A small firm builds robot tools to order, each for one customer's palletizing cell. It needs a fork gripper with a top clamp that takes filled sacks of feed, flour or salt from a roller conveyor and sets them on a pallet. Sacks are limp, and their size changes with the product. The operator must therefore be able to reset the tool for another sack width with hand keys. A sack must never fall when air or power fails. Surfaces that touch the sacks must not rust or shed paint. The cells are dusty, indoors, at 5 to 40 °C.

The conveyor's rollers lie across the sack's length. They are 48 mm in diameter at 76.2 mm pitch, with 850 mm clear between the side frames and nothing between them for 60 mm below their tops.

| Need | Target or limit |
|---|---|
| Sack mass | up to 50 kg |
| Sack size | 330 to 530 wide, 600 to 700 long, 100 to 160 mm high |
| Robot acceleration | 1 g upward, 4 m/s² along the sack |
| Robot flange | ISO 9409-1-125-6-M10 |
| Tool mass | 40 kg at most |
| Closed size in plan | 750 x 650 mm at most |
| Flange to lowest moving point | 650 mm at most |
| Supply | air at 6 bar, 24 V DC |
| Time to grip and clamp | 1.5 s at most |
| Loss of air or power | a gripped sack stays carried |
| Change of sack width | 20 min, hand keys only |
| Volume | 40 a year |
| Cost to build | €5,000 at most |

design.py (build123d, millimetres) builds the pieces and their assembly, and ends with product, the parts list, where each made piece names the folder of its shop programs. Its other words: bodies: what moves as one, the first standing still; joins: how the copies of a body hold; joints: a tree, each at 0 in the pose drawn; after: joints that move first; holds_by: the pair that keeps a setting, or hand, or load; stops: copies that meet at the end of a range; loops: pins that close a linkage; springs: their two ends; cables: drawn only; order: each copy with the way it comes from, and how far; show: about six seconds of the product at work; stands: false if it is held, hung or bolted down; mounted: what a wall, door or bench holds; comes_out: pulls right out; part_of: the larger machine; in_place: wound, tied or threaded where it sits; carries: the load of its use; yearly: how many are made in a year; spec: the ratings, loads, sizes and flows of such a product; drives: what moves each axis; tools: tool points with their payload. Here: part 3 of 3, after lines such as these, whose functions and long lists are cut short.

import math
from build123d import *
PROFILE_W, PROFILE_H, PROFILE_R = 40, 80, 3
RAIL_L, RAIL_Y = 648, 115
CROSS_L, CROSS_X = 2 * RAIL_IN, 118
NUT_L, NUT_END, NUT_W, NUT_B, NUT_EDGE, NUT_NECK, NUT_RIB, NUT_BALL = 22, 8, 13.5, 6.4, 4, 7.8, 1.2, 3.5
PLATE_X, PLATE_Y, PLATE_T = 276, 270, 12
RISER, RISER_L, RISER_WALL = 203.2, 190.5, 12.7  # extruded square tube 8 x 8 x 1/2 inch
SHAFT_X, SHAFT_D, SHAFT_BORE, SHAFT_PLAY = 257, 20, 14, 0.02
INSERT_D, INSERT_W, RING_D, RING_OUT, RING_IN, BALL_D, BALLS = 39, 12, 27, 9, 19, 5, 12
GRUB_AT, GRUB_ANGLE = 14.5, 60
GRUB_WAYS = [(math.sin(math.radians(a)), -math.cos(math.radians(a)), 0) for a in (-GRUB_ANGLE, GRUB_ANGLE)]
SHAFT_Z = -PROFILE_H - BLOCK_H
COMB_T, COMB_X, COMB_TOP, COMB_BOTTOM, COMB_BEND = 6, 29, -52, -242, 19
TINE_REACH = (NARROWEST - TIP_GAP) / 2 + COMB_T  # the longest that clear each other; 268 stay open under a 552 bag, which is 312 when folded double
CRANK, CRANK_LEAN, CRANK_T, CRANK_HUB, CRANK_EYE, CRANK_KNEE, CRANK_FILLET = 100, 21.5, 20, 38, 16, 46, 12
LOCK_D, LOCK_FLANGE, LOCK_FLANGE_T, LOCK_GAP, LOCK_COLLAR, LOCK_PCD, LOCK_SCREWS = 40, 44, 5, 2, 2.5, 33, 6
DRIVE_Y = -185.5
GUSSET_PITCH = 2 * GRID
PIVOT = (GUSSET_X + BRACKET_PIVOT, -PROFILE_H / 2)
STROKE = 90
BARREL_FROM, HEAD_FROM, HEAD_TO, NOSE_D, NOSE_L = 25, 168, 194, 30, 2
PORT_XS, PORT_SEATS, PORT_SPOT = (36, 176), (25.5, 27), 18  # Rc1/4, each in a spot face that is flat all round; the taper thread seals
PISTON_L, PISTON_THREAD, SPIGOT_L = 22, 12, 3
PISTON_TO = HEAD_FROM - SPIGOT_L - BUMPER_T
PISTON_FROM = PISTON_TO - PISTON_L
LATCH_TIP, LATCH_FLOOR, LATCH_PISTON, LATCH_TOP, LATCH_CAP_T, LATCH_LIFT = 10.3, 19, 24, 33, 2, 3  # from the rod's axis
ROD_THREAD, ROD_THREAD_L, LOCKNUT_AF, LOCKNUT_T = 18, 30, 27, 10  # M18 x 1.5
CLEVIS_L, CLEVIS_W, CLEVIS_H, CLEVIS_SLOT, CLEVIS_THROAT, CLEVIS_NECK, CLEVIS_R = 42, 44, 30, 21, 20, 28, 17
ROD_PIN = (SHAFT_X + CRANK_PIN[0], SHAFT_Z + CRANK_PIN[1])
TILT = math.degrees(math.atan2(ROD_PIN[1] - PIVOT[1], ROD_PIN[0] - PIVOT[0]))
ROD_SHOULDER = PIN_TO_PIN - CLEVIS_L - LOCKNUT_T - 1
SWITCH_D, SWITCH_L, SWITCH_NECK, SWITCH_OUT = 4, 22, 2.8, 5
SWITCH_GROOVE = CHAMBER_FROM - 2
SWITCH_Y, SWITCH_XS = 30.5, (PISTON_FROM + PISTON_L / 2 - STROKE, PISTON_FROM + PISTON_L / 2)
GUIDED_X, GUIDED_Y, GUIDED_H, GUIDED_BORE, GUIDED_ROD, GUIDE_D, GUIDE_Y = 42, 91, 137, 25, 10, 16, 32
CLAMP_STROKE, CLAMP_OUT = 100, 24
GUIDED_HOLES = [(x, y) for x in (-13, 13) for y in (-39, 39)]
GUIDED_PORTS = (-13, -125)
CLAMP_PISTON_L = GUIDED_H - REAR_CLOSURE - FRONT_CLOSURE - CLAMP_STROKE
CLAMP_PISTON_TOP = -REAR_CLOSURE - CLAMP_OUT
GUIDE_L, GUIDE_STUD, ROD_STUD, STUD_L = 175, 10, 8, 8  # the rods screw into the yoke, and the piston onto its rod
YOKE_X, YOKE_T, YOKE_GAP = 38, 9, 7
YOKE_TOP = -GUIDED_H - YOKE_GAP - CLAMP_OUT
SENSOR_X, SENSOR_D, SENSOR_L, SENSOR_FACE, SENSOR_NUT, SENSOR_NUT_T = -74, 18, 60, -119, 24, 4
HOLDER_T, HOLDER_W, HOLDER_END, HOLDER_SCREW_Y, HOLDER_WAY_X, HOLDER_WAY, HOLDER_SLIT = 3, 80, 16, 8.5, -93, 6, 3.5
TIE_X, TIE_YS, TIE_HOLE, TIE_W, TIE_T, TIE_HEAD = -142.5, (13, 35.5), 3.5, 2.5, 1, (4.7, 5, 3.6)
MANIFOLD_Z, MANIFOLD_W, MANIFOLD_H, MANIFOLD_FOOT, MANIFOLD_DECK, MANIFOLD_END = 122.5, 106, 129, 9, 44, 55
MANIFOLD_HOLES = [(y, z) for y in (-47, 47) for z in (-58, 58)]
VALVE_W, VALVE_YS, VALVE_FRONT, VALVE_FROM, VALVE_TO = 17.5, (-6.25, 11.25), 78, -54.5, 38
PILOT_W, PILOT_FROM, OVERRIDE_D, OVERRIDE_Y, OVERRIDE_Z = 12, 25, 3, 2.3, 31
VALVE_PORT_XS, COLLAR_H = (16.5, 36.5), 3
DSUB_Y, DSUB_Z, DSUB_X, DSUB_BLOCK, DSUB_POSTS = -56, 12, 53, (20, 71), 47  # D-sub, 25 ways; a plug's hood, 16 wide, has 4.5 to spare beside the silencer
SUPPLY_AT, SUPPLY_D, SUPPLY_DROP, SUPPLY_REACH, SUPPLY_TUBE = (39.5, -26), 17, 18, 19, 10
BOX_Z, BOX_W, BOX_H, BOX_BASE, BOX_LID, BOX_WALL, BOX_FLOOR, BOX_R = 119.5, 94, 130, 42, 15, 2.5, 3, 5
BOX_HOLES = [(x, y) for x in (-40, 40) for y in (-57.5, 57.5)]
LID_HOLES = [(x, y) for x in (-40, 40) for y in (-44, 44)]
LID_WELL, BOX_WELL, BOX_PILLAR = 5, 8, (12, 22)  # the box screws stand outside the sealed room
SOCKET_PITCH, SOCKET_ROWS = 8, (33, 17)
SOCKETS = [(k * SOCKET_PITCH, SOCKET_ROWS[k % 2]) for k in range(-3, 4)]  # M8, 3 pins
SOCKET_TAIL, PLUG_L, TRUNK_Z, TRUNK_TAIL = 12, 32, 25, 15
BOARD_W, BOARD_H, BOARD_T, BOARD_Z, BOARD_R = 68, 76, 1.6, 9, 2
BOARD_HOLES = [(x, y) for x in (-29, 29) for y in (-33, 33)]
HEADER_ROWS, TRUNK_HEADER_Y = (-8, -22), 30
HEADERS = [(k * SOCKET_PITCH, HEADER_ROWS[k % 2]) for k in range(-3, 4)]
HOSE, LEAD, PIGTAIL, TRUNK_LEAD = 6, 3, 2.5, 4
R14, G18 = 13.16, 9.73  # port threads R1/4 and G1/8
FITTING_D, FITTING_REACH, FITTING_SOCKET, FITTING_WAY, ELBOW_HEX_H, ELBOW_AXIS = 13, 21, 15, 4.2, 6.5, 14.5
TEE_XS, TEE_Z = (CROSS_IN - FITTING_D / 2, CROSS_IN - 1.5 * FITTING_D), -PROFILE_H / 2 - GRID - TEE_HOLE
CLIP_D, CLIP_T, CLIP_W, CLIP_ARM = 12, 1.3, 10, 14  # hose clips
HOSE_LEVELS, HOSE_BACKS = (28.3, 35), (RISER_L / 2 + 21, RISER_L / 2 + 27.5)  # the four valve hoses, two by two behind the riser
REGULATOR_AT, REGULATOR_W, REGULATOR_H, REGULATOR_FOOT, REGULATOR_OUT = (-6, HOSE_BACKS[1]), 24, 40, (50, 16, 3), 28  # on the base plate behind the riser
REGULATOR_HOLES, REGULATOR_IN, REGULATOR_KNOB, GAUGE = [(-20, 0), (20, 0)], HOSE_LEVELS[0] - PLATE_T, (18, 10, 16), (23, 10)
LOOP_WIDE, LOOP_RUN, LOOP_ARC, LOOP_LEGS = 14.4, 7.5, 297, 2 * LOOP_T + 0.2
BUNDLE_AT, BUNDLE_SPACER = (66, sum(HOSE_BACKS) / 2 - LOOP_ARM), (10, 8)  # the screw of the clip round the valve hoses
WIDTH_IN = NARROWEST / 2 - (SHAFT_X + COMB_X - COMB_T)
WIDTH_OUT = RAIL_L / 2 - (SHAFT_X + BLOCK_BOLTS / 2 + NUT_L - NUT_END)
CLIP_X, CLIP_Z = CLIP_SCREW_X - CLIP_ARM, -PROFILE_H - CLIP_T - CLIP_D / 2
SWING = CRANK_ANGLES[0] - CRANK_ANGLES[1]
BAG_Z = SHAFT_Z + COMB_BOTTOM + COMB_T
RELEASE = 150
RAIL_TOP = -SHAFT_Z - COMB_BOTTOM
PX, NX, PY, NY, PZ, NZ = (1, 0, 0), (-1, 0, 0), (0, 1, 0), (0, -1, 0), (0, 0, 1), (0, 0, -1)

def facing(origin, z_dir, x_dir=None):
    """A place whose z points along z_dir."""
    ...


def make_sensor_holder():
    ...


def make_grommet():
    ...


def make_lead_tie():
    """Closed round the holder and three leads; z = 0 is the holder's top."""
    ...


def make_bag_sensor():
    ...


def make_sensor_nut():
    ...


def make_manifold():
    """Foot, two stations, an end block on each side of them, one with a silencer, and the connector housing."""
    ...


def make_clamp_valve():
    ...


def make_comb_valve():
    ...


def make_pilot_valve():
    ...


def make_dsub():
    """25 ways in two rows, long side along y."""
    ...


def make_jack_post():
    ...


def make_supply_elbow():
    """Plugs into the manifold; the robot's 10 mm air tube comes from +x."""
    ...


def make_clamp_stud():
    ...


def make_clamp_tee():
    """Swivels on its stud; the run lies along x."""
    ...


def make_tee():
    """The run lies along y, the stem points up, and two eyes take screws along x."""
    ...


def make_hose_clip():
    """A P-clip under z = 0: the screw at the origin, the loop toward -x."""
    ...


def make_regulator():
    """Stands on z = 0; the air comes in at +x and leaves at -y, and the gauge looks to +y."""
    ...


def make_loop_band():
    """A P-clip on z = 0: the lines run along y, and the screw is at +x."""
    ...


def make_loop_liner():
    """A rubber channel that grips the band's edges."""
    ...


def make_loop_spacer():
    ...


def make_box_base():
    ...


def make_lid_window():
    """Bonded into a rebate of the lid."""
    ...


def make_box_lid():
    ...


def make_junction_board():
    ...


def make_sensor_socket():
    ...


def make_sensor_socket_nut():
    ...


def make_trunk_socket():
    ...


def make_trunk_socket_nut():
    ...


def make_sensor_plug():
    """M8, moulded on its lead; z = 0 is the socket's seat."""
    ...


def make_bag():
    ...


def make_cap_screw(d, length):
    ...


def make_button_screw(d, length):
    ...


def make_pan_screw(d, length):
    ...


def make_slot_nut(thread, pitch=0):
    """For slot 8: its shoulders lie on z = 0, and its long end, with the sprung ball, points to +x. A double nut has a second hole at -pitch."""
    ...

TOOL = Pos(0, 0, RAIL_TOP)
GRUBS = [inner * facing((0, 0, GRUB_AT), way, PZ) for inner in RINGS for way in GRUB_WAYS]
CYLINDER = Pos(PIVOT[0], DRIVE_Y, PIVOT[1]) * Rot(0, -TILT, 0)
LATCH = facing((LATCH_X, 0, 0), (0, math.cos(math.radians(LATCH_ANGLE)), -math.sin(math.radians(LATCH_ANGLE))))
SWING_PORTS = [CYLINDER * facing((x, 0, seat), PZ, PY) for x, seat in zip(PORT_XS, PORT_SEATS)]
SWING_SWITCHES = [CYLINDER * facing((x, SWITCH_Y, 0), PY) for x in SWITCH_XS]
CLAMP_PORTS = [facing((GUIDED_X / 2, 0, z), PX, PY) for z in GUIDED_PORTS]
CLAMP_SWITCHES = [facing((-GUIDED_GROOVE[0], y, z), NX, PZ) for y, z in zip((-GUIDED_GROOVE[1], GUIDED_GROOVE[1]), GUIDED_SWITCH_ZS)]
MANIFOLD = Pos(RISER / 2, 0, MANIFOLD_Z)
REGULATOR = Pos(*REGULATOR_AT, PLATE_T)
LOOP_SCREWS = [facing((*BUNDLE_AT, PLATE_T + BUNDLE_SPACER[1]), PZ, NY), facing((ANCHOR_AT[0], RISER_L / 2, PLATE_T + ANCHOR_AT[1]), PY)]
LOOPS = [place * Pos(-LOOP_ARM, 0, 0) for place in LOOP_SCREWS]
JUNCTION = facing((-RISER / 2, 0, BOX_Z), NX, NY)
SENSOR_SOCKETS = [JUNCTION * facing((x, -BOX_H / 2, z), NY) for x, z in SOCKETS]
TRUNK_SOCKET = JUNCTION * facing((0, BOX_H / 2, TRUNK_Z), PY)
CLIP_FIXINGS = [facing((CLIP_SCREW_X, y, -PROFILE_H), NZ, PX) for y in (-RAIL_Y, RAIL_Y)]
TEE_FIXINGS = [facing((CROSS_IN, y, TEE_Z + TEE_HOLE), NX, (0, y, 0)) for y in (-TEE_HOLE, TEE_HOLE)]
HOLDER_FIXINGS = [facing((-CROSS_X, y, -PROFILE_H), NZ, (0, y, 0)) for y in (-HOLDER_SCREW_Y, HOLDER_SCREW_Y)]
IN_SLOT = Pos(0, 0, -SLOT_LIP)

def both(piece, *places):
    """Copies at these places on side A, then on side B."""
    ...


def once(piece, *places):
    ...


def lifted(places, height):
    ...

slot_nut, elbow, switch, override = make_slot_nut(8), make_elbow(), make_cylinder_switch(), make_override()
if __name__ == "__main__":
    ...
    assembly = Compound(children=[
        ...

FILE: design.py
        TOOL * CLAMP_PORTS[1] * make_clamp_stud(),  # Clamp stud-1
        TOOL * CLAMP_PORTS[1] * make_clamp_tee(),  # Clamp tee-1
        *once(switch, *CLAMP_SWITCHES),  # Cylinder switch

        TOOL * Pos(0, 0, -PROFILE_H - HOLDER_T) * make_sensor_holder(),  # Sensor holder-1
        TOOL * Pos(HOLDER_WAY_X, 0, -PROFILE_H - HOLDER_T) * make_grommet(),  # Grommet-1
        *once(make_lead_tie(), *(Pos(TIE_X, way * sum(TIE_YS) / 2, -PROFILE_H) for way in (-1, 1))),  # Lead tie
        *once(make_button_screw(6, 12), *lifted(HOLDER_FIXINGS, HOLDER_T)),  # Holder screw
        *once(make_slot_nut(6), *(place * IN_SLOT for place in HOLDER_FIXINGS)),  # Holder nut
        TOOL * Pos(SENSOR_X, 0, SENSOR_FACE) * make_bag_sensor(),  # Bag sensor-1
        *once(make_sensor_nut(), *(Pos(SENSOR_X, 0, z - PROFILE_H) * Rot(0, 0, 90) for z in (0, -HOLDER_T - SENSOR_NUT_T))),  # Sensor nut
        *once(make_tee(), *(Pos(x, 0, TEE_Z) for x in TEE_XS)),  # Tee
        *once(make_cap_screw(4, 35), *lifted(TEE_FIXINGS, 2 * FITTING_D)),  # Tee screw
        *once(make_slot_nut(4), *(place * IN_SLOT for place in TEE_FIXINGS)),  # Tee nut
        *both(make_hose_clip(), *(place * Rot(180, 0, 0) for place in CLIP_FIXINGS)),  # Hose clip
        *both(make_button_screw(5, 12), *lifted(CLIP_FIXINGS, 2 * CLIP_T)),  # Clip screw
        *both(make_slot_nut(5), *(place * IN_SLOT for place in CLIP_FIXINGS)),  # Clip nut

        TOOL * MANIFOLD * make_manifold(),  # Manifold-1
        TOOL * MANIFOLD * Pos(0, VALVE_YS[0], 0) * make_clamp_valve(),  # Clamp valve-1
        TOOL * MANIFOLD * Pos(0, VALVE_YS[1], 0) * make_comb_valve(),  # Comb valve-1
        *once(make_pilot_valve(), *(MANIFOLD * Pos(0, y, 0) for y in VALVE_YS)),  # Pilot valve
        *once(override, *(MANIFOLD * facing((VALVE_FRONT, y + OVERRIDE_Y, OVERRIDE_Z), PX) for y in VALVE_YS)),  # Close override
        TOOL * MANIFOLD * facing((VALVE_FRONT, VALVE_YS[1] - OVERRIDE_Y, OVERRIDE_Z), PX) * override,  # Open override-1
        TOOL * MANIFOLD * facing((DSUB_X, DSUB_Y, DSUB_Z), PX) * make_dsub(),  # D-sub socket-1
        *once(make_jack_post(), *(MANIFOLD * facing((DSUB_X, DSUB_Y, DSUB_Z + way * DSUB_POSTS / 2), PX) for way in (-1, 1))),  # Jack post
        TOOL * MANIFOLD * Pos(*SUPPLY_AT, -MANIFOLD_H / 2) * make_supply_elbow(),  # Supply elbow-1
        *once(make_pan_screw(4, 20), *(MANIFOLD * facing((MANIFOLD_FOOT, y, z), PX) for y, z in MANIFOLD_HOLES)),  # Manifold screw
        TOOL * REGULATOR * make_regulator(),  # Regulator-1
        *once(make_cap_screw(4, 12), *(REGULATOR * Pos(x, y, REGULATOR_FOOT[2]) for x, y in REGULATOR_HOLES)),  # Regulator screw
        *once(make_loop_band(), *LOOPS),  # Line clip
        *once(make_loop_liner(), *LOOPS),  # Clip liner
        TOOL * Pos(*BUNDLE_AT, PLATE_T) * make_loop_spacer(),  # Clip spacer-1
        TOOL * LOOP_SCREWS[0] * Pos(0, 0, LOOP_LEGS) * make_cap_screw(5, 20),  # Bundle screw-1
        TOOL * LOOP_SCREWS[1] * Pos(0, 0, LOOP_LEGS) * make_cap_screw(5, 12),  # Anchor screw-1

        TOOL * JUNCTION * make_box_base(),  # Junction box-1
        TOOL * JUNCTION * Pos(0, 0, BOX_BASE) * make_box_lid(),  # Box lid-1
        TOOL * JUNCTION * Pos(0, 0, BOX_BASE) * make_lid_window(),  # Lid window-1
        *once(make_cap_screw(4, 12), *(JUNCTION * Pos(x, y, BOX_FLOOR) for x, y in BOX_HOLES)),  # Box screw
        *once(make_pan_screw(4, 20), *(JUNCTION * Pos(x, y, BOX_BASE + BOX_LID - LID_WELL) for x, y in LID_HOLES)),  # Lid screw
        TOOL * JUNCTION * Pos(0, 0, BOARD_Z) * make_junction_board(),  # Junction board-1
        *once(make_pan_screw(3, 8), *(JUNCTION * Pos(x, y, BOARD_Z + BOARD_T) for x, y in BOARD_HOLES)),  # Board screw
        *once(make_sensor_socket(), *SENSOR_SOCKETS),  # Sensor socket
        *once(make_sensor_socket_nut(), *lifted(SENSOR_SOCKETS, -BOX_WALL - 2.5)),  # Socket nut
        *once(make_sensor_plug(), *SENSOR_SOCKETS),  # Sensor plug
        TOOL * TRUNK_SOCKET * make_trunk_socket(),  # Trunk socket-1
        TOOL * TRUNK_SOCKET * Pos(0, 0, -BOX_WALL - 3) * make_trunk_socket_nut(),  # Trunk nut-1

        TOOL * Pos(0, 0, BAG_Z) * make_bag(),  # Bag-1
    ])


# ---------------------------------------------------------------- hoses and leads

SIDE_NAMES = ("A", "B")


def spot(place, x=0, y=0, z=0):
    return (place * Pos(x, y, z)).position


def laid(d, finish, *stretches):
    """A line through its corners, each rounded to a little over three diameters. A stretch is a body and the corners on it."""
    corners = [(body, Vector(p)) for body, *points in stretches for p in points]
    ways = [(b - a).normalized() for (_, a), (_, b) in zip(corners, corners[1:])]
    through = [(*corners[0], ways[0])]
    for (body, corner), before, after in zip(corners[1:], ways, ways[1:]):
        run = 3.25 * d * math.tan(math.radians(before.get_angle(after)) / 2)
        through += [(body, corner - before * run, before), (body, corner + after * run, after)]
    through.append((*corners[-1], ways[-1]))
    kept = [p for p, q in zip(through, through[1:]) if (p[1] - q[1]).length > 1.5] + through[-1:]
    return {"d": d, "finish": finish, "through": [[body, [round(v, 2) for v in p + Vector(0, 0, RAIL_TOP)], [round(v, 4) for v in way]] for body, p, way in kept]}


def on_side(side, *points):
    return [Vector(p).rotate(Axis.Z, 180 * side) for p in points]


HOSE_X, LEAD_X = CLIP_X + 2.2, CLIP_X - 3.6  # side by side in a clip
HOSE_Y, LEAD_Y = DRIVE_Y + FITTING_REACH + 20, DRIVE_Y + SWITCH_Y + SWITCH_OUT + 12  # between barrel and rail
HOSE_IN = FITTING_REACH - FITTING_SOCKET + 1
UNDER, LANE_Z = -PROFILE_H - HOLDER_T - LEAD / 2 - 0.1, -PROFILE_H - 16  # the leads lie against the sensor holder, then run under the hoses
SENSOR_LEAD_Z = -PROFILE_H - 11
DROP_X = -CROSS_X - PROFILE_W


def feed(station, port, lane, *rest):
    """From a valve along the riser's wall, round its far corner and through the line clip as far as x = lane."""
    x, y, level = RISER / 2 + VALVE_PORT_XS[port], VALVE_YS[station], HOSE_LEVELS[station]
    wall, turn = RISER / 2 + 3.5 + 6.5 * port, HOSE_BACKS[port]
    return laid(HOSE, "light grey plastic", ("frame", (x, y, MANIFOLD_Z - MANIFOLD_H / 2 + 11), (x, y, level), (wall, 45 + 12 * port, level), (wall, turn, level), (lane, turn, level), *rest))

def swing_hose(side, front):
    """From a tee under the rail, through a clip, and up behind the barrel. Tee 1 opens the combs and tee 2 closes them."""
    tee, toward = TEE_XS[1 - front], 1 if side else -1
    x = HOSE_X if front != side else -HOSE_X
    if x > 0:
        inside = [(tee, 48 * toward, TEE_Z), (x, 84 * toward, CLIP_Z)]
    else:
        inside = [(tee, 64 * toward, TEE_Z), (30, 64 * toward, TEE_Z + 8), (x, 64 * toward, CLIP_Z)]
    mouth, bend = spot(SWING_PORTS[front], HOSE_IN, 0, ELBOW_AXIS), spot(SWING_PORTS[front], HOSE_Y - DRIVE_Y, 0, ELBOW_AXIS)
    if front:
        loop = [(HOSE_X, HOSE_Y, CLIP_Z), (bend.X + 2, HOSE_Y, CLIP_Z + 25)]
    else:
        loop = [(-HOSE_X, HOSE_Y, CLIP_Z - 2), (bend.X + 55, HOSE_Y, CLIP_Z - 2), (bend.X + 55, HOSE_Y, CLIP_Z + 44), (bend.X, HOSE_Y, CLIP_Z + 46)]
    return laid(HOSE, "light grey plastic", ("frame", (tee, HOSE_IN * toward, TEE_Z), *inside), (f"barrel {SIDE_NAMES[side]}", *on_side(side, *loop, bend, mouth)))


def from_socket(k, y, level=UNDER):
    """A sensor lead from its plug, down the cross member's outer face and under it."""
    plug, bend = spot(SENSOR_SOCKETS[k], z=PLUG_L), spot(SENSOR_SOCKETS[k], z=PLUG_L + 10.5)
    return [plug, bend, (DROP_X, bend.Y, bend.Z), (DROP_X, y, level)]


def swing_lead(side, closed):
    """Its loop behind the barrel leaves 50 mm or more to spare at either end of the width."""
    toward = 1 if side else -1
    x = LEAD_X if closed != side else -LEAD_X
    k, y, lane = (3 - 2 * toward, 24 * toward, 76 * toward) if x > 0 else (3 - 3 * toward, 32 * toward, 84 * toward)
    inside = [(-105, y, UNDER), (-66, lane, LANE_Z), (x, lane, LANE_Z), (x, 104 * toward, CLIP_Z)]
    switch, bend = spot(SWING_SWITCHES[closed], z=SWITCH_OUT), spot(SWING_SWITCHES[closed], z=LEAD_Y - DRIVE_Y - SWITCH_Y)
    if closed:
        loop = [(LEAD_X, CLIP_Z), (LEAD_X, CLIP_Z + 20), (0, CLIP_Z + 20), (0, CLIP_Z + 40), (bend.X, CLIP_Z + 40)]
    else:
        loop = [(-LEAD_X, CLIP_Z), (-LEAD_X, CLIP_Z + 20), (-2 * LEAD_X, CLIP_Z + 20), (-2 * LEAD_X, bend.Z)]
    loop = [(along, LEAD_Y, z) for along, z in loop]
    return laid(LEAD, "dark grey plastic", ("frame", *from_socket(k, y), *inside), (f"barrel {SIDE_NAMES[side]}", *on_side(side, *loop, bend, switch)))


def clamp_lead(k):
    switch = spot(CLAMP_SWITCHES[k], z=SWITCH_OUT)
    return laid(LEAD, "dark grey plastic", ("frame", *from_socket(4 - 2 * k, switch.Y), (-47, switch.Y, UNDER), (-36, switch.Y, switch.Z), switch))


def pigtail(k):
    (x, z), (_, y) = SOCKETS[k], HEADERS[k]
    tail, top = SOCKET_TAIL - BOX_H / 2, SOCKET_ROWS[0]
    rise = [(x, tail + 5, z), (x, tail + 17, top - 3), (x, y, top - 3)] if z < top else [(x, y, z)]
    return laid(PIGTAIL, "dark grey plastic", ("frame", *(spot(JUNCTION, *p) for p in [(x, tail, z), *rise, (x, y, BOARD_Z + BOARD_T)])))


CLAMP_LANE, CLAMP_DROP_Y = GUIDED_X / 2 + ELBOW_AXIS, 42
lines = [
    feed(1, 0, 33, (58, 8, HOSE_LEVELS[1]), (58, 8, -12), (TEE_XS[0], 0, -37), (TEE_XS[0], 0, TEE_Z + HOSE_IN)),  # combs open
    feed(1, 1, 25, (50, 8, HOSE_LEVELS[1]), (50, 8, -20), (TEE_XS[1], 0, -39), (TEE_XS[1], 0, TEE_Z + HOSE_IN)),  # combs close
    feed(0, 0, 28, (46, CLAMP_DROP_Y, HOSE_LEVELS[0]), (CLAMP_LANE, CLAMP_DROP_Y, GUIDED_PORTS[1]), (CLAMP_LANE, HOSE_IN, GUIDED_PORTS[1])),  # clamp up
    feed(0, 1, REGULATOR_AT[0] + 1),  # clamp down, as far as the regulator
    laid(HOSE, "light grey plastic", ("frame", *(spot(REGULATOR, 0, y, REGULATOR_OUT) for y in (-1, -30)), (CLAMP_LANE, CLAMP_DROP_Y, PLATE_T + REGULATOR_OUT),
                                      (CLAMP_LANE, CLAMP_DROP_Y, GUIDED_PORTS[0]), (CLAMP_LANE, HOSE_IN, GUIDED_PORTS[0]))),  # and on to the upper port
    laid(HOSE, "light grey plastic", ("frame", (CLAMP_LANE, -HOSE_IN, GUIDED_PORTS[1]), (CLAMP_LANE, -CLAMP_DROP_Y, GUIDED_PORTS[1]),
                                      (CLAMP_LANE, -CLAMP_DROP_Y, GUIDED_PORTS[0]), (CLAMP_LANE, -HOSE_IN, GUIDED_PORTS[0]))),  # from the lower port's tee to the check valve's pilot
    *(swing_hose(side, front) for side in (0, 1) for front in (0, 1)),
    *(swing_lead(side, closed) for side in (0, 1) for closed in (0, 1)),
    *(clamp_lead(k) for k in (0, 1)),
    laid(LEAD, "dark grey plastic", ("frame", *from_socket(3, 0, SENSOR_LEAD_Z), (HOLDER_WAY_X, 0, SENSOR_LEAD_Z), (HOLDER_WAY_X, 0, SENSOR_FACE + SENSOR_L + 14), (SENSOR_X, 0, SENSOR_FACE + SENSOR_L + 14), (SENSOR_X, 0, SENSOR_FACE + SENSOR_L))),
    *(pigtail(k) for k in range(len(SOCKETS))),
    laid(TRUNK_LEAD, "dark grey plastic", ("frame", *(spot(JUNCTION, 0, y, z) for y, z in ((BOX_H / 2 - TRUNK_TAIL, TRUNK_Z), (TRUNK_HEADER_Y, TRUNK_Z), (TRUNK_HEADER_Y, BOARD_Z + BOARD_T))))),
]


# ---------------------------------------------------------------- product


def copies(name, *numbers):
    return [f"{name}-{n}" for n in numbers]


def every(name, count):
    return copies(name, *range(1, count + 1))


def of(side, counts):
    """The copies of one side, from their counts a side."""
    return [f"{name}-{side * count + k + 1}" for name, count in counts.items() for k in range(count)]


def thread(male, d, pitch, start, end):
    return {"male": male, "d": d, "pitch": pitch, "from": list(start), "to": list(end)}


def made(folder, material, finish):
    return {"folder": folder, "material": material, "finish": finish}


def bought(name, material, finish, grams, *threads, **more):
    return {"bought": name, "material": material, "finish": finish, "grams": grams, **({"threads": list(threads)} if threads else {}), **more}


def screw(name):
    return {"bought": name, "finish": "stainless steel"}


def slot_nut_entry(d, pitch):
    return bought(f"T-slot nut for profile, slot 8, M{d}, drop-in with ball, steel", "mild steel", "zinc steel", 13, thread(False, d, pitch, (0, 0, NUT_RIB), (0, 0, -NUT_B)))


def put(names, way=None, travel=60):
    return {"put": [names] if isinstance(names, str) else names, **({"from": list(way), "travel": travel} if way else {})}


def group(name, way, travel, *steps):
    return [{"group": name, "steps": list(steps)}, put(f"@{name}", way, travel)]


def point(side, x, y, z):
    return [round(v, 3) for v in on_side(side, (x, y, z + RAIL_TOP))[0]]


def way_of(side, *way):
    return [round(v, 5) for v in on_side(side, way)[0]]


# Red is a dyed anodic film, which doesn't settle under the screws that carry the tool.
ALUMINIUM, PROFILE_ALLOY, RED, GREY = "aluminium 6061-T6", "aluminium 6063-T6", "#8f1216 anodised", "#9c9a96 paint"
PILLOW_BLOCK = "miniature pillow block, cast iron, with sealed ball insert, shaft 20, 25 high, bolts 82 apart"
KEYLESS_BUSH = "keyless locking bush 20 x 40, six screws M4, 200 N m"
SWING_CYLINDER = "round air cylinder 50 x 90 with rear fork, magnetic piston, 1178 N at 6 bar, end lock with the rod out that holds 1340 N"
GUIDED_CYLINDER = "compact guided air cylinder 25 x 100, slide bearings, magnetic piston, elastic bumpers for 0.8 J, 295 N at 6 bar"
VALVE_MANIFOLD = "valve manifold, one station 5/3 with exhaust centre and two coils, one 5/2 with a latching coil, 24 V DC 1 W a coil, D-sub 25, with silencers"
CLAMP_REGULATOR = "miniature pressure regulator, 0.5 to 7 bar, relieving, with return-flow bypass, gauge and locking knob, 6 mm push-in ports"
SWING_ELBOW, CLAMP_TEE = (f"push-in {port}, 6 mm tube, swivelling, with preset meter-out throttle, 10 bar" for port in ("elbow R1/4 with thread sealant", "tee G1/8 with sealing ring"))
CHECK_VALVE = "pilot-operated check valve G1/8 with sealing ring, 6 mm push-in ports for air and pilot, swivelling, with preset meter-out throttle and hand vent, 10 bar"
LINE_CLIP = "long-tab P-clip 18 mm, band 12 wide, M5 hole 17 from the loop's middle, rubber-lined steel"
BOX_COVER = "lid with seal and clear window for polycarbonate enclosure 130 x 94"
ENCLOSURE = "polycarbonate enclosure 130 x 94 x 57, IP65, with brass inserts and connector knock-outs"
SENSOR = "optical sensor M18 with background suppression, 30 to 300 mm, spot under 10 mm, PNP, 24 V DC 25 mA, with 3-core cable"
M8_SOCKET = "female M8 bulkhead socket with pigtail, 3 poles, mounting thread M10 x 0.75, 60 V 3 A"
M12_SOCKET = "M12 bulkhead socket with pigtail, 12 poles, mounting thread M16 x 1.5, 30 V 1.5 A"

CARRIAGE = {"Pillow block": 2, "Outer ring": 2, "Ball set": 2, "Block screw": 4, "Block nut": 4, "Gusset": 1, "Gusset screw": 4, "Gusset nut": 2, "Pivot bracket": 1, "Bracket screw": 4, "Pivot pin": 1}
COMB = {"Shaft": 1, "Inner ring": 2, "Grub screw": 4, "Arm": 2, "Arm screw": 2, "Key": 2, "Comb": 1, "Comb bolt": 4, "Comb nut": 4, "Crank": 1, "Crank bush": 1, "Lock sleeve": 1, "Lock ring": 1, "Lock screw": LOCK_SCREWS}
CYLINDER_FIXED = {"Barrel": 1, "Cylinder head": 1, "Rod bush": 1, "Rod seal": 1, "Latch cap": 1, "Latch spring": 1}
CYLINDER_LATCH = {"Latch pin": 1, "Latch seal": 1}
CYLINDER_MOVING = {"Piston rod": 1, "Piston": 1, "Piston seal": 1, "Piston magnet": 1, "Wear band": 1, "Bumper": 2}
GUIDED_FIXED = ["Guided body-1", "Rear closure-1", "Front closure-1", *every("Closure ring", 2), *every("Clamp bumper", 2), "Clamp rod seal-1", *every("Guide bush", 4)]
GUIDED_MOVING = ["Clamp rod-1", "Clamp piston-1", "Clamp seal-1", "Clamp magnet-1", *every("Guide rod", 2), "Yoke-1"]
VALVES = ["Manifold-1", "Clamp valve-1", "Comb valve-1", *every("Pilot valve", 2), *every("Close override", 2), "Open override-1", "D-sub socket-1", *every("Jack post", 2), "Supply elbow-1"]

UNLATCHED = {f"latch {n}": LATCH_LIFT for n in SIDE_NAMES}
OPENED = {f"comb {n}": round(SWING, 2) for n in SIDE_NAMES}

bodies, joins, joints, stops, loops, springs, drives, side_steps = {"frame": ["Riser-1"]}, [], [], [], [], [], [], []
for s, n in enumerate(SIDE_NAMES):
    (shaft,), (crank,), (barrel,), (rod,) = (of(s, {name: 1}) for name in ("Shaft", "Crank", "Barrel", "Piston rod"))
    circlips, e_clips, arms, block_nuts = (of(s, {name: count}) for name, count in (("Circlip", 2), ("E-clip", 2), ("Arm", 2), ("Block nut", 4)))
    one = lambda name: f"{name}-{s + 1}"
    pins, unlatched = [one("Pivot pin"), one("Rod pin")], {"after": {f"latch {n}": LATCH_LIFT}}
    latch_at = lambda z: point(s, *spot(CYLINDER * LATCH, z=z))
    along_rod = way_of(s, math.cos(math.radians(TILT)), 0, math.sin(math.radians(TILT)))
    px, nx, py, ny = (way_of(s, *way) for way in (PX, NX, PY, NY))
    bodies |= {
        f"carriage {n}": of(s, CARRIAGE) + [circlips[0], e_clips[0]],
        f"comb {n}": of(s, COMB),
        f"barrel {n}": of(s, CYLINDER_FIXED | {"Swing stud": 2, "Swing elbow": 2, "Cylinder switch": 2}),
        f"rod {n}": of(s, CYLINDER_MOVING | {"Rod locknut": 1, "Clevis": 1, "Rod pin": 1}) + [circlips[1], e_clips[1]],
        f"latch {n}": of(s, CYLINDER_LATCH),
    }
    joins += [[arm, shaft, "clamp"] for arm in arms] + [[switch, barrel, "clamp"] for switch in of(s, {"Cylinder switch": 2})]
    joins += [[clip, held, "snap"] for clip, held in zip(circlips + e_clips, 2 * pins)]  # sprung into their grooves
    # The keyless bush slips in by hand; its screws then draw up the cone, which shrinks the sleeve and spreads the ring: no screw crosses a slit and no press is used
    joins += [[one("Lock sleeve"), shaft, "clamp"], [one("Lock ring"), crank, "press"]]
    joins += [[one("Crank bush"), crank, "press"], [one("Rod bush"), one("Cylinder head"), "press"], *([bumper, one("Piston"), "press"] for bumper in of(s, {"Bumper": 2}))]
    joints += [
        # A stalled comb puts 1540 N on the pillow block next to the crank; its two M8 screws, at 10 kN each on iron, hold 3000 N by friction.
        {"name": f"width {n}", "type": "slide", "on": "frame", "moves": f"carriage {n}", "at": point(s, SHAFT_X, -RAIL_Y, -PROFILE_H), "axis": px, "range": [WIDTH_IN, WIDTH_OUT], "holds_by": [block_nuts[0], one("Rail")]},
        {"name": f"comb {n}", "type": "hinge", "on": f"carriage {n}", "moves": f"comb {n}", "at": point(s, SHAFT_X, 0, SHAFT_Z), "axis": ny, "range": [0, round(SWING, 2)], **unlatched},
        {"name": f"barrel {n}", "type": "hinge", "on": f"carriage {n}", "moves": f"barrel {n}", "at": point(s, PIVOT[0], DRIVE_Y, PIVOT[1]), "axis": ny, "range": [-1, 2], **unlatched},
        {"name": f"stroke {n}", "type": "slide", "on": f"barrel {n}", "moves": f"rod {n}", "at": point(s, *spot(CYLINDER, HEAD_TO)), "axis": along_rod, "range": [-STROKE, 0], **unlatched},
        {"name": f"latch {n}", "type": "slide", "on": f"barrel {n}", "moves": f"latch {n}", "at": latch_at(LATCH_FLOOR),
         "axis": way_of(s, *(spot(CYLINDER * LATCH, z=1) - spot(CYLINDER * LATCH))), "range": [0, LATCH_LIFT], "holds_by": "load"},
    ]
    springs.append({"copy": one("Latch spring"), "from": [f"latch {n}", latch_at(LATCH_PISTON)], "to": [f"barrel {n}", latch_at(LATCH_TOP)]})
    rear_bumper, front_bumper = of(s, {"Bumper": 2})
    stops += [
        {"joint": f"width {n}", "at": WIDTH_IN, "between": [block_nuts[0], of(s, {"Clip nut": 2})[0]]},
        {"joint": f"width {n}", "at": WIDTH_OUT, "between": [block_nuts[1], of(s, {"End cap": 2})[0]]},
        {"joint": f"stroke {n}", "at": -STROKE, "between": [rear_bumper, barrel]},
        {"joint": f"stroke {n}", "at": 0, "between": [front_bumper, one("Cylinder head")]},
        {"joint": f"latch {n}", "at": 0, "between": [one("Latch pin"), one("Cylinder head")]},
        {"joint": f"latch {n}", "at": LATCH_LIFT, "between": [one("Latch pin"), one("Latch cap")]},
    ]
    loops.append({"between": [f"rod {n}", f"comb {n}"], "at": point(s, ROD_PIN[0], DRIVE_Y, ROD_PIN[1]), "axis": py})
    # At 6 bar, on a lever of 89 to 100 mm: 1178 N give 104 to 118 N m closing, 990 N give 88 to 99 opening; rated at 80% of the least.
    # There is no brake along the swing. Closed, the end lock holds 120 N m without air; a lifted bag and the clamp, all on the tips, ask 78.
    drives.append({"joint": f"comb {n}", "by": [barrel, rod], "rated": 70, "peak": 104, "speed": 90, "brake": False})
    block = lambda k: [of(s, {name: 2})[k] for name in ("Pillow block", "Outer ring", "Ball set", "Inner ring")]
    grubs = [put(grub, way_of(s, *(spot(place, z=1) - place.position)), 20) for grub, place in zip(of(s, {"Grub screw": 4}), GRUBS)]
    up_port = way_of(s, *(spot(CYLINDER, z=1) - CYLINDER.position))
    switches = [{"put": [switch], "path": [[v * (SWITCH_GROOVE - SWITCH_L / 2 - 1 - x) for v in along_rod], [v * 30 for v in py]]} for switch, x in zip(of(s, {"Cylinder switch": 2}), SWITCH_XS)]
    side_steps += [
        *group(f"shaft {n}", NZ, 150, put(shaft), put(of(s, {"Key": 2}), nx, 15), put(arms[0], ny, 150), put(arms[1], py, 80),
               put(block(0), ny, 130), put(block(1), py, 50), *grubs),
        put(of(s, {"Block screw": 4}), NZ, 40),
        *group(f"crank {n}", ny, 60, put(crank), put(one("Crank bush"), ny, 30), put([one("Lock ring"), one("Lock sleeve")], ny, 40)),
        put(one("Gusset"), ny, 40), put(of(s, {"Gusset screw": 4}), ny, 100),
        put(one("Pivot bracket"), px, 40), put(of(s, {"Bracket screw": 4}), px, 90),
        *group(f"cylinder {n}", PZ, 120, put(of(s, CYLINDER_FIXED | CYLINDER_MOVING | CYLINDER_LATCH)), put(one("Rod locknut"), along_rod, 50), put(one("Clevis"), along_rod, 40),
               put(of(s, {"Swing stud": 2, "Swing elbow": 2}), up_port, 30), *switches[::-1]),
        *(step for held, clip in zip(pins, circlips) for step in group(f"clipped {held}", ny, 100, put(held), put(clip, ny, 10))), put(e_clips, up_port, 50),
        put(one("Comb"), nx, 30), put(of(s, {"Comb bolt": 4}), nx, 60), put(of(s, {"Comb nut": 4}), px, 30),
        # The comb is bolted on with a 5 mm feeler between each arm and its rail, which brings the arms in line with their pockets.
        # The hubs are drawn tight last, with the feelers still in. The clevis has placed the crank on the shaft;
        # with the rod out and latched, the arms' backs and the crank's straight flank both stand square to the rail.
        put(of(s, {"Arm screw": 2}), PZ, 50), put(of(s, {"Lock screw": LOCK_SCREWS}), ny, 30),
    ]


def cross_member_steps(side, *nuts):
    """Slot nuts slide in from the ends; the connector screws stand out by the thickness of the rails' lips."""
    screws = of(side, {"Connector screw": 4})
    return [put(f"Cross member-{side + 1}"), put([n[0] for n in nuts], NY, 120), put([n[1] for n in nuts], PY, 120), put(screws[:2], way_of(side, *NY), 50), put(screws[2:], way_of(side, *PY), 50)]


product = {
    "name": "Palletizing bag gripper with clamp",
    "yearly": 40,
    "pieces": {
        "Rail": made("rail", PROFILE_ALLOY, "aluminium"),
        "Cross member": made("cross_member", PROFILE_ALLOY, "aluminium"),
        "Base plate": made("base_plate", ALUMINIUM, RED),
        "Riser": made("riser", ALUMINIUM, RED),
        "Shaft": made("shaft", "hardened shaft steel", "chrome"),  # the bar comes hard-chromed
        "Arm": made("arm", ALUMINIUM, RED),
        "Comb": made("comb", "stainless steel 304", "stainless steel"),
        "Crank": made("crank", ALUMINIUM, RED),
        "Gusset": made("gusset", PROFILE_ALLOY, "aluminium"),
        "Pivot bracket": made("pivot_bracket", "mild steel S235", "zinc steel"),
        "Pivot pin": made("pivot_pin", "hardened shaft steel", "nickel"),
        "Rod pin": made("rod_pin", "hardened shaft steel", "nickel"),
        "Clamp plate": made("clamp_plate", ALUMINIUM, RED),
        "Sensor holder": made("sensor_holder", "stainless steel 304", "stainless steel"),
        "Junction board": made("junction_board", "FR4", "green"),

        "End cap": bought("end cap for profile 40 x 80, slot 8", "PA6-GF30", "#2b2926 plastic", 14),
        "Pillow block": bought(PILLOW_BLOCK, "cast iron", GREY, 205),
        "Outer ring": bought(PILLOW_BLOCK, "bearing steel 100Cr6 with rubber seals", GREY, 32),
        "Ball set": bought(PILLOW_BLOCK, "bearing steel 100Cr6", "bright steel", 7),
        "Inner ring": bought(PILLOW_BLOCK, "bearing steel 100Cr6", "bright steel", 52,
                             *(thread(False, 4, 0.7, (x * SHAFT_D / 2, y * SHAFT_D / 2, GRUB_AT), (x * RING_D / 2, y * RING_D / 2, GRUB_AT)) for x, y, _ in GRUB_WAYS)),
        "Lock sleeve": bought(KEYLESS_BUSH, "steel C45", "nickel", 70),
        "Lock ring": bought(KEYLESS_BUSH, "steel C45", "nickel", 125,
                            *(thread(False, 4, 0.7, spot(Rot(0, 0, 360 * k / LOCK_SCREWS), LOCK_PCD / 2, 0, LOCK_COLLAR), spot(Rot(0, 0, 360 * k / LOCK_SCREWS), LOCK_PCD / 2, 0, -CRANK_T)) for k in range(LOCK_SCREWS))),
        "Key": bought("parallel key DIN6885 A 6 x 6 x 25, steel C45", "steel C45", "bright steel", 6.7),
        "Crank bush": bought("wrapped composite bush 14 x 16 x 15", "mild steel strip with sintered bronze and PTFE lining", "tin-plated steel", 5.3),
        "Circlip": bought("shaft circlip DIN 471 14 x 1, groove 13.4 x 1.1", "spring steel", "bright steel", 0.65, flexible=True),
        "E-clip": {"bought": "DIN6799 12", "finish": "bright steel"},

        "Barrel": bought(SWING_CYLINDER, "aluminium", "#8b8883 paint", 440, thread(False, R14, 1.337, (PORT_XS[0], 0, PORT_SEATS[0]), (PORT_XS[0], 0, PORT_SEATS[0] - 9))),
        "Cylinder head": bought(SWING_CYLINDER, "aluminium", "#b4b1ac paint", 160, thread(False, R14, 1.337, (PORT_XS[1], 0, PORT_SEATS[1]), (PORT_XS[1], 0, PORT_SEATS[1] - 9))),
        "Rod bush": bought(SWING_CYLINDER, "sintered bronze", "bronze", 8),
        "Rod seal": bought(SWING_CYLINDER, "rubber NBR", "black rubber", 1),
        "Latch pin": bought(SWING_CYLINDER, "steel C45, hardened", "bright steel", 6),
        "Latch seal": bought(SWING_CYLINDER, "rubber NBR", "black rubber", 0.1),
        "Latch spring": bought(SWING_CYLINDER, "spring steel", "bright steel", 0.3),
        "Latch cap": bought(SWING_CYLINDER, "aluminium", "aluminium", 1.2),
        "Piston rod": bought(SWING_CYLINDER, "steel C45, hard chromed", "chrome", 418, thread(True, ROD_THREAD, 1.5, (ROD_SHOULDER, 0, 0), (ROD_SHOULDER + ROD_THREAD_L, 0, 0)),
                             thread(True, PISTON_THREAD, 1.25, (PISTON_FROM, 0, 0), (PISTON_TO, 0, 0))),
        "Piston": bought(SWING_CYLINDER, "aluminium", "aluminium", 84, thread(False, PISTON_THREAD, 1.25, (PISTON_FROM, 0, 0), (PISTON_TO, 0, 0))),
        "Piston seal": bought(SWING_CYLINDER, "rubber NBR", "black rubber", 3),
        "Piston magnet": bought(SWING_CYLINDER, "bonded ferrite", "dark grey plastic", 11),
        "Wear band": bought(SWING_CYLINDER, "acetal (POM)", "white plastic", 2),
        "Bumper": bought(SWING_CYLINDER, "TPU", "yellow plastic", 2),
        "Rod locknut": bought("thin hexagon nut M18 x 1.5, zinc plated", "mild steel", "zinc steel", 29, thread(False, ROD_THREAD, 1.5, (0, 0, 0), (0, 0, LOCKNUT_T))),
        "Clevis": bought("rod clevis M18 x 1.5, pin 14", "steel C45", "nickel", 250, thread(False, ROD_THREAD, 1.5, (-CLEVIS_L, 0, 0), (-CLEVIS_THROAT, 0, 0))),
        "Swing stud": bought(SWING_ELBOW, "brass", "brass", 16, thread(True, R14, 1.337, (0, 0, 0), (0, 0, -7))),
        "Swing elbow": bought(SWING_ELBOW, "PBT", "#a8a495 plastic", 4),
        "Cylinder switch": bought("magnetic cylinder switch for a 4 mm round groove, clip-in, PNP, 24 V DC 10 mA, with 3-core cable", "PA6-GF30", "black plastic", 2),

        "Guided body": bought(GUIDED_CYLINDER, "aluminium", GREY, 880, *(thread(False, 6, 1, (x, y, 0), (x, y, -16)) for x, y in GUIDED_HOLES),
                              *(thread(False, G18, 0.907, (GUIDED_X / 2, 0, z), (GUIDED_X / 2 - 7, 0, z)) for z in GUIDED_PORTS)),
        "Rear closure": bought(GUIDED_CYLINDER, "aluminium", "aluminium", 10),
        "Front closure": bought(GUIDED_CYLINDER, "aluminium", "aluminium", 12),
        "Closure ring": bought(GUIDED_CYLINDER, "spring steel", "blackened steel", 1.6),
        "Clamp bumper": bought(GUIDED_CYLINDER, "TPU", "yellow plastic", 0.8),
        "Clamp rod seal": bought(GUIDED_CYLINDER, "rubber NBR", "black rubber", 0.4),
        "Guide bush": bought(GUIDED_CYLINDER, "sintered bronze", "bronze", 16),
        "Clamp rod": bought(GUIDED_CYLINDER, "steel C45, hard chromed", "chrome", 83, thread(True, ROD_STUD, 1.25, (0, 0, YOKE_TOP), (0, 0, YOKE_TOP - STUD_L)),
                            thread(True, ROD_STUD, 1.25, (0, 0, CLAMP_PISTON_TOP - CLAMP_PISTON_L), (0, 0, CLAMP_PISTON_TOP))),
        "Clamp piston": bought(GUIDED_CYLINDER, "aluminium", "aluminium", 12, thread(False, ROD_STUD, 1.25, (0, 0, CLAMP_PISTON_TOP - CLAMP_PISTON_L), (0, 0, CLAMP_PISTON_TOP))),
        "Clamp seal": bought(GUIDED_CYLINDER, "rubber NBR", "black rubber", 0.6),
        "Clamp magnet": bought(GUIDED_CYLINDER, "bonded NdFeB, 0.6 T", "dark grey plastic", 5),
        "Guide rod": bought(GUIDED_CYLINDER, "steel C45, hard chromed", "chrome", 280, thread(True, GUIDE_STUD, 1.5, (0, 0, 0), (0, 0, -STUD_L))),
        "Yoke": bought(GUIDED_CYLINDER, "mild steel", GREY, 225, *(thread(False, 6, 1, (x, y, 0), (x, y, -YOKE_T)) for x, y in GUIDED_HOLES),
                       *(thread(False, d, pitch, (0, y, 0), (0, y, -YOKE_T)) for d, pitch, y in ((ROD_STUD, 1.25, 0), (GUIDE_STUD, 1.5, GUIDE_Y), (GUIDE_STUD, 1.5, -GUIDE_Y)))),
        "Check stud": bought(CHECK_VALVE, "brass", "brass", 10, thread(True, G18, 0.907, (0, 0, 0), (0, 0, -5.5))),
        "Check valve": bought(CHECK_VALVE, "PBT and brass", "#a8a495 plastic", 14),
        "Clamp stud": bought(CLAMP_TEE, "brass", "brass", 10, thread(True, G18, 0.907, (0, 0, 0), (0, 0, -5.5))),
        "Clamp tee": bought(CLAMP_TEE, "PBT", "#a8a495 plastic", 6),
        "Bag sensor": bought(SENSOR, "brass", "nickel", 45, thread(True, SENSOR_D, 1, (0, 0, 0), (0, 0, SENSOR_L - 6))),
        "Sensor nut": bought("thin hexagon nut M18 x 1, nickel plated", "brass", "nickel", 8, thread(False, SENSOR_D, 1, (0, 0, 0), (0, 0, SENSOR_NUT_T))),
        "Grommet": bought("slit rubber grommet for a 6 mm hole in 3 mm sheet, bore 4", "rubber EPDM", "black rubber", 0.2),
        "Lead tie": bought("black nylon tie, 2.5 wide, 80 N", "PA6", "black plastic", 0.3, flexible=True),
        "Tee": bought("push-in union tee, 6 mm tube, with fixing eyes, 10 bar", "PBT", "#a8a495 plastic", 8),
        "Hose clip": bought("nylon P-clip 12 mm, 10 wide, M5, black", "PA6", "black plastic", 1.2),

        "Manifold": bought(VALVE_MANIFOLD, "PBT and aluminium", "#aaa5a2 plastic", 720),
        "Clamp valve": bought(VALVE_MANIFOLD, "PBT and aluminium", "#b3aea2 plastic", 75),
        "Comb valve": bought(VALVE_MANIFOLD, "PBT and aluminium", "#b3aea2 plastic", 80),
        "Pilot valve": bought(VALVE_MANIFOLD, "PBT and copper", "#1552b0 plastic", 22),
        "Close override": bought(VALVE_MANIFOLD, "acetal (POM)", "#1552b0 plastic", 0.1),
        "Open override": bought(VALVE_MANIFOLD, "acetal (POM)", "yellow plastic", 0.1),
        "D-sub socket": bought(VALVE_MANIFOLD, "PBT and tinned steel", "#b8b4b0 plastic", 9),
        "Jack post": bought(VALVE_MANIFOLD, "mild steel", "blackened steel", 0.7),
        "Supply elbow": bought(VALVE_MANIFOLD, "PBT", "#bdbab8 plastic", 12),
        "Regulator": bought(CLAMP_REGULATOR, "PBT and brass", "#aaa5a2 plastic", 63),
        "Line clip": bought(LINE_CLIP, "zinc steel", "zinc steel", 7.3),
        "Clip liner": bought(LINE_CLIP, "rubber", "black rubber", 1.9, flexible=True),
        "Clip spacer": bought("aluminium spacer sleeve 10 x 5.3 x 8", "aluminium", "aluminium", 1.2),

        "Junction box": bought(ENCLOSURE, "PC", "#55575a plastic", 115, *(thread(False, 4, 0.7, (x, y, BOX_BASE), (x, y, BOX_BASE - 13)) for x, y in LID_HOLES),
                               *(thread(False, 3, 0.5, (x, y, BOARD_Z), (x, y, BOARD_Z - 7.5)) for x, y in BOARD_HOLES)),
        "Box lid": bought(BOX_COVER, "PC", "#55575a plastic", 51),
        "Lid window": bought(BOX_COVER, "PC", "clear", 7),
        "Sensor socket": bought(M8_SOCKET, "brass", "nickel", 7, thread(True, 10, 0.75, (0, 0, -SOCKET_TAIL), (0, 0, 0)), thread(False, 8, 1, (0, 0, -4), (0, 0, 3))),
        "Socket nut": bought("panel nut M10 x 0.75", "brass", "nickel", 1, thread(False, 10, 0.75, (0, 0, 0), (0, 0, 2.5))),
        "Sensor plug": bought("moulded cable plug M8 A, 3 pins, straight, 60 V, 3 A", "TPU and brass", "black plastic", 5, thread(True, 8, 1, (0, 0, -3), (0, 0, 3))),
        "Trunk socket": bought(M12_SOCKET, "brass", "nickel", 21, thread(True, 16, 1.5, (0, 0, -TRUNK_TAIL), (0, 0, 0))),
        "Trunk nut": bought("panel nut M16 x 1.5", "brass", "nickel", 2.8, thread(False, 16, 1.5, (0, 0, 0), (0, 0, 3))),

        # Screws in metal go in with medium threadlocker, and the comb nuts have nylon inserts.
        # The box, lid and board screws have a nylon patch instead and go in dry, as the liquid would crack the polycarbonate.
        # The lock and grub screws are the hardened, plated ones sold with their bushes and bearings
        "Connector screw": screw("ISO7380 M8x40"), "Plate screw": screw("ISO4762 M8x22"), "Riser screw": screw("ISO4762 M10x25"),
        "Block screw": screw("ISO4762 M8x20"), "Gusset screw": screw("ISO4762 M8x18"), "Bracket screw": screw("ISO7380 M6x14"),
        "Arm screw": screw("ISO4762 M8x35"), "Grub screw": {"bought": "ISO4026 M4x4", "finish": "nickel"},
        "Comb bolt": screw("ISO7380 M8x40"), "Comb nut": screw("ISO7040 M8"), "Lock screw": {"bought": "ISO4762 M4x16", "finish": "nickel"},
        "Cylinder screw": screw("ISO4762 M6x25"), "Clamp screw": screw("ISO10642 M6x16"), "Holder screw": screw("ISO7380 M6x12"),
        "Tee screw": screw("ISO4762 M4x35"), "Clip screw": screw("ISO7380 M5x12"), "Manifold screw": screw("ISO7045 M4x20"),
        "Box screw": screw("ISO4762 M4x12"), "Lid screw": screw("ISO7045 M4x20"), "Board screw": screw("ISO7045 M3x8"),
        "Regulator screw": screw("ISO4762 M4x12"), "Bundle screw": screw("ISO4762 M5x20"), "Anchor screw": screw("ISO4762 M5x12"),
        "Riser dowel": screw("ISO2338 8x16"), "Cylinder dowel": screw("ISO2338 4x14"),
        "Plate nut": slot_nut_entry(8, 1.25), "Block nut": slot_nut_entry(8, 1.25),
        "Gusset nut": bought(f"double T-slot nut for profile, slot 8, two M8 holes {GUSSET_PITCH} apart, with ball, steel", "mild steel", "zinc steel", 37,
                             *(thread(False, 8, 1.25, (x, 0, NUT_RIB), (x, 0, -NUT_B)) for x in (0, -GUSSET_PITCH))),
        "Holder nut": slot_nut_entry(6, 1), "Clip nut": slot_nut_entry(5, 0.8), "Tee nut": slot_nut_entry(4, 0.7),

        "Bag": bought("filled bag, 50 kg", "fabric", "#85838f plastic", 50000, prop=True),
    },
    "bodies": bodies | {"clamp": [*GUIDED_MOVING, "Clamp plate-1", *every("Clamp screw", 4)], "bag": ["Bag-1"]},
    "joins": [
        *joins,
        *([cap, f"Rail-{rail}", "press"] for cap, rail in zip(every("End cap", 4), (1, 2, 2, 1))),
        *([dowel, "Base plate-1", "press"] for dowel in every("Riser dowel", 2) + every("Cylinder dowel", 2)),
        *([bush, "Guided body-1", "press"] for bush in every("Guide bush", 4)),
        ["Clamp bumper-1", "Rear closure-1", "press"], ["Clamp bumper-2", "Front closure-1", "press"],
        # Each elbow, the tee and the check valve are snapped on their studs as sold, and swivel there against the drag of a seal
        *([f"Swing elbow-{k}", f"Swing stud-{k}", "press"] for k in range(1, 5)),
        ["Check valve-1", "Check stud-1", "press"], ["Clamp tee-1", "Clamp stud-1", "press"],
        *([switch, "Guided body-1", "clamp"] for switch in copies("Cylinder switch", 5, 6)),
        *([tie, "Sensor holder-1", "tie"] for tie in every("Lead tie", 2)),
    ],
    "joints": [
        *joints,
        {"name": "clamp", "type": "slide", "on": "frame", "moves": "clamp", "at": point(0, 0, 0, YOKE_TOP), "axis": list(NZ), "range": [-CLAMP_OUT, CLAMP_STROKE - CLAMP_OUT]},
        {"name": "bag", "type": "slide", "on": "frame", "moves": "bag", "at": point(0, 0, 0, BAG_Z), "axis": list(NZ), "range": [0, RELEASE], "comes_out": True, "holds_by": "load",
         "after": UNLATCHED | OPENED},
    ],
    "stops": [
        *stops,
        {"joint": "clamp", "at": -CLAMP_OUT, "between": ["Clamp piston-1", "Clamp bumper-1"]},
        {"joint": "clamp", "at": CLAMP_STROKE - CLAMP_OUT, "between": ["Clamp piston-1", "Clamp bumper-2"]},
    ],
    "loops": loops,
    "springs": springs,
    # The clamp at 6 bar: 295 N down and 247 N up; rated at 80% of the latter. For a limp sack its regulator is set to 2 bar: 98 N, and 117 with the plate's weight.
    "drives": [*drives, {"joint": "clamp", "by": ["Guided body-1", "Clamp piston-1"], "rated": 200, "peak": 295, "speed": 300, "brake": False}],
    # Each comb carries half of the 50 kg bag
    "tools": [{"on": f"Comb-{s + 1}", "at": point(s, SHAFT_X + COMB_X - TINE_REACH / 2, 0, BAG_Z), "payload_kg": 25} for s in (0, 1)],

    # Air: 6 bar from the cell's lockable safety exhaust valve, by the robot's 10 mm tube, into the supply elbow and on to both valves.
    #   Comb valve, 5/3 with two coils: hose 1 to tee 1 and both front ports (unlatch and open), hose 2 to tee 2 and both rear ports (close).
    #   Clamp valve, 5/2 with a latching coil: hose 3 to the lower port (up) and on to the check valve's pilot, hoses 4 and 5 through the regulator and the check valve to the upper port (down).
    #   Venting the supply empties the swing cylinders, but the check valve keeps the clamp's upper chamber full until hose 3 has air or the hand vent is pressed.
    #   The end locks, not the air, keep the bag in when a hose fails.
    # Valve rail: 24 V DC, 0.13 A, from the robot's outputs by the D-sub to three coils of 1 W.
    # Stop: the cell's button cuts the valve rail, and the cell's exhaust valve drops out. Neither that nor a power cut or a pulled plug starts a stroke.
    #   The comb valve springs to its centre and vents both ports, so a swinging comb loses its force and a closed one stays latched.
    #   The clamp valve stays as it is: a raised plate isn't driven down, and one on a bag goes on pressing, with the supply vented too.
    #   To start again, the comb valve is set to close first, which takes the load off the end locks.
    # Sensor rail: 24 V DC, 0.15 A, from the robot by the M12 socket and its 4 mm lead to the board's self-resetting 0.5 A fuse, then by a pigtail,
    #   an M8 socket and a 3 mm three-core lead to each sensor. Inputs 1 to 7: B closed, B open, clamp fully down, bag present,
    #   clamp up, A closed, A open; they go back to the robot by the same M12 socket.
    #   A bag of any height is clamped if it is present and, 0.8 s after the command, the plate is at neither end; fully down means a missed or lost bag.
    # The robot's tube and its two leads are held by the line clip on the riser's far rim, and lie slack from there to their three sockets.
    "cables": lines,
    "order": [
        put("Rail-1"),
        *group("cross member A", PX, 260, *cross_member_steps(0, copies("Plate nut", 9, 10), every("Tee nut", 2))),
        *group("cross member B", NX, 260, *cross_member_steps(1, copies("Plate nut", 11, 12), every("Holder nut", 2))),
        put("Rail-2", PX, 700),
        put([*copies("Plate nut", 3, 7), *copies("Clip nut", 1, 2)], PX, 330),
        put([*copies("Plate nut", 2, 6), *copies("Clip nut", 3, 4)], NX, 330),
        put([*copies("Plate nut", 4, 8), *copies("Block nut", 1, 3), *copies("Gusset nut", 3, 4)], PX, 250),
        put([*copies("Plate nut", 1, 5), *copies("Block nut", 5, 7), *copies("Gusset nut", 1, 2)], NX, 250),
        put(copies("Block nut", 2, 4), PX), put(copies("Block nut", 6, 8), NX),
        put("Tee-1", NX, 40), put("Tee-2", NX, 40), put(every("Tee screw", 2), NX),
        *group("sensor", NZ, 80, put("Sensor holder-1"), put("Grommet-1", PZ, 15), put("Bag sensor-1", PZ, 60), put("Sensor nut-1", PZ, 40), put("Sensor nut-2", NZ, 50)),
        put(every("Holder screw", 2) + every("Hose clip", 4), NZ, 30), put(every("Clip screw", 4), NZ, 30),
        *group("clamp unit", PZ, 250,
               put(GUIDED_FIXED + GUIDED_MOVING), put(copies("Cylinder switch", 5, 6), PZ, 140), put(["Check stud-1", "Check valve-1", "Clamp stud-1", "Clamp tee-1"], PX, 30),
               *group("plate", PZ, 50, put("Base plate-1"), put(every("Riser dowel", 2), PZ, 30), put(every("Cylinder dowel", 2), NZ, 30)),
               put(every("Cylinder screw", 4), PZ, 40)),
        put(every("Plate screw", 12), PZ, 40),
        put("Clamp plate-1", NZ, 40), put(every("Clamp screw", 4), NZ, 30),
        *side_steps,
        put("Riser-1", PZ, 60), put(every("Riser screw", 6), PZ, 40),
        put(VALVES, PX, 60), put(every("Manifold screw", 4), PX, 70),
        put("Regulator-1", PZ, 40), put(every("Regulator screw", 2), PZ, 80),
        put("Clip spacer-1", PZ, 30), put(["Line clip-1", "Clip liner-1"], PZ, 30), put("Bundle screw-1", PZ, 40),
        put(["Line clip-2", "Clip liner-2"], PY, 30), put("Anchor screw-1", PY, 40),
        *group("junction", NX, 60, put("Junction box-1"), put(every("Sensor socket", 7), NZ, 30), put(every("Socket nut", 7), PZ, 15), put("Trunk socket-1", PZ, 30), put("Trunk nut-1", NZ, 15),
               put("Junction board-1", NX, 60), put(every("Board screw", 4), NX, 60)),
        put(every("Box screw", 4), NX, 70), put(["Box lid-1", "Lid window-1"], NX, 30), put(every("Lid screw", 4), NX, 30), put(every("Sensor plug", 7), NZ, 9),
        {"put": every("Lead tie", 2), "in_place": "tied"},
        put(copies("End cap", 1, 2), PX, 20), put(copies("End cap", 3, 4), NX, 20),
        put("Bag-1", NY, 750),
    ],
    "show": [
        {"move": {"clamp": -CLAMP_OUT}, "seconds": 0.7},
        {"move": UNLATCHED, "seconds": 0.2},
        {"move": OPENED, "seconds": 1},
        {"move": {"bag": RELEASE, "clamp": CLAMP_STROKE - CLAMP_OUT}, "seconds": 0.8},
        {"move": {"clamp": -CLAMP_OUT}, "seconds": 0.7},
        {"move": {"bag": 0}, "seconds": 1.2},
        {"move": {"comb A": 0, "comb B": 0}, "seconds": 1},
        {"move": {"latch A": 0, "latch B": 0, "clamp": 0}, "seconds": 0.7},
    ],
    "carries": [{"on": every("Comb", 2), "newtons": 980 + 295}],  # the bag at twice its weight, as the robot lifts, and the clamp with its regulator wide open
    "stands": False,
    "mounted": ["Riser-1"],
    "part_of": "palletizing robot",
    "spec": {
        "grams": 36000,
        "volts": 24,
        "mates": [["Riser-1", "PCD 125"]],
        "loads": [*({"in": cylinder, "bar": 6} for cylinder in (*every("Barrel", 2), "Guided body-1")), {"on": "Clamp plate-1", "newtons": 295, "way": list(PZ)}],
        "flows": [{"of": "air", "bar": 6, "bore": 4, "in": point(0, *spot(MANIFOLD, SUPPLY_AT[0] + SUPPLY_REACH - 3, SUPPLY_AT[1], -MANIFOLD_H / 2 - SUPPLY_DROP)),
                   "out": point(0, *spot(MANIFOLD, VALVE_PORT_XS[1], y, 2 - MANIFOLD_H / 2))} for y in VALVE_YS],
    },
}
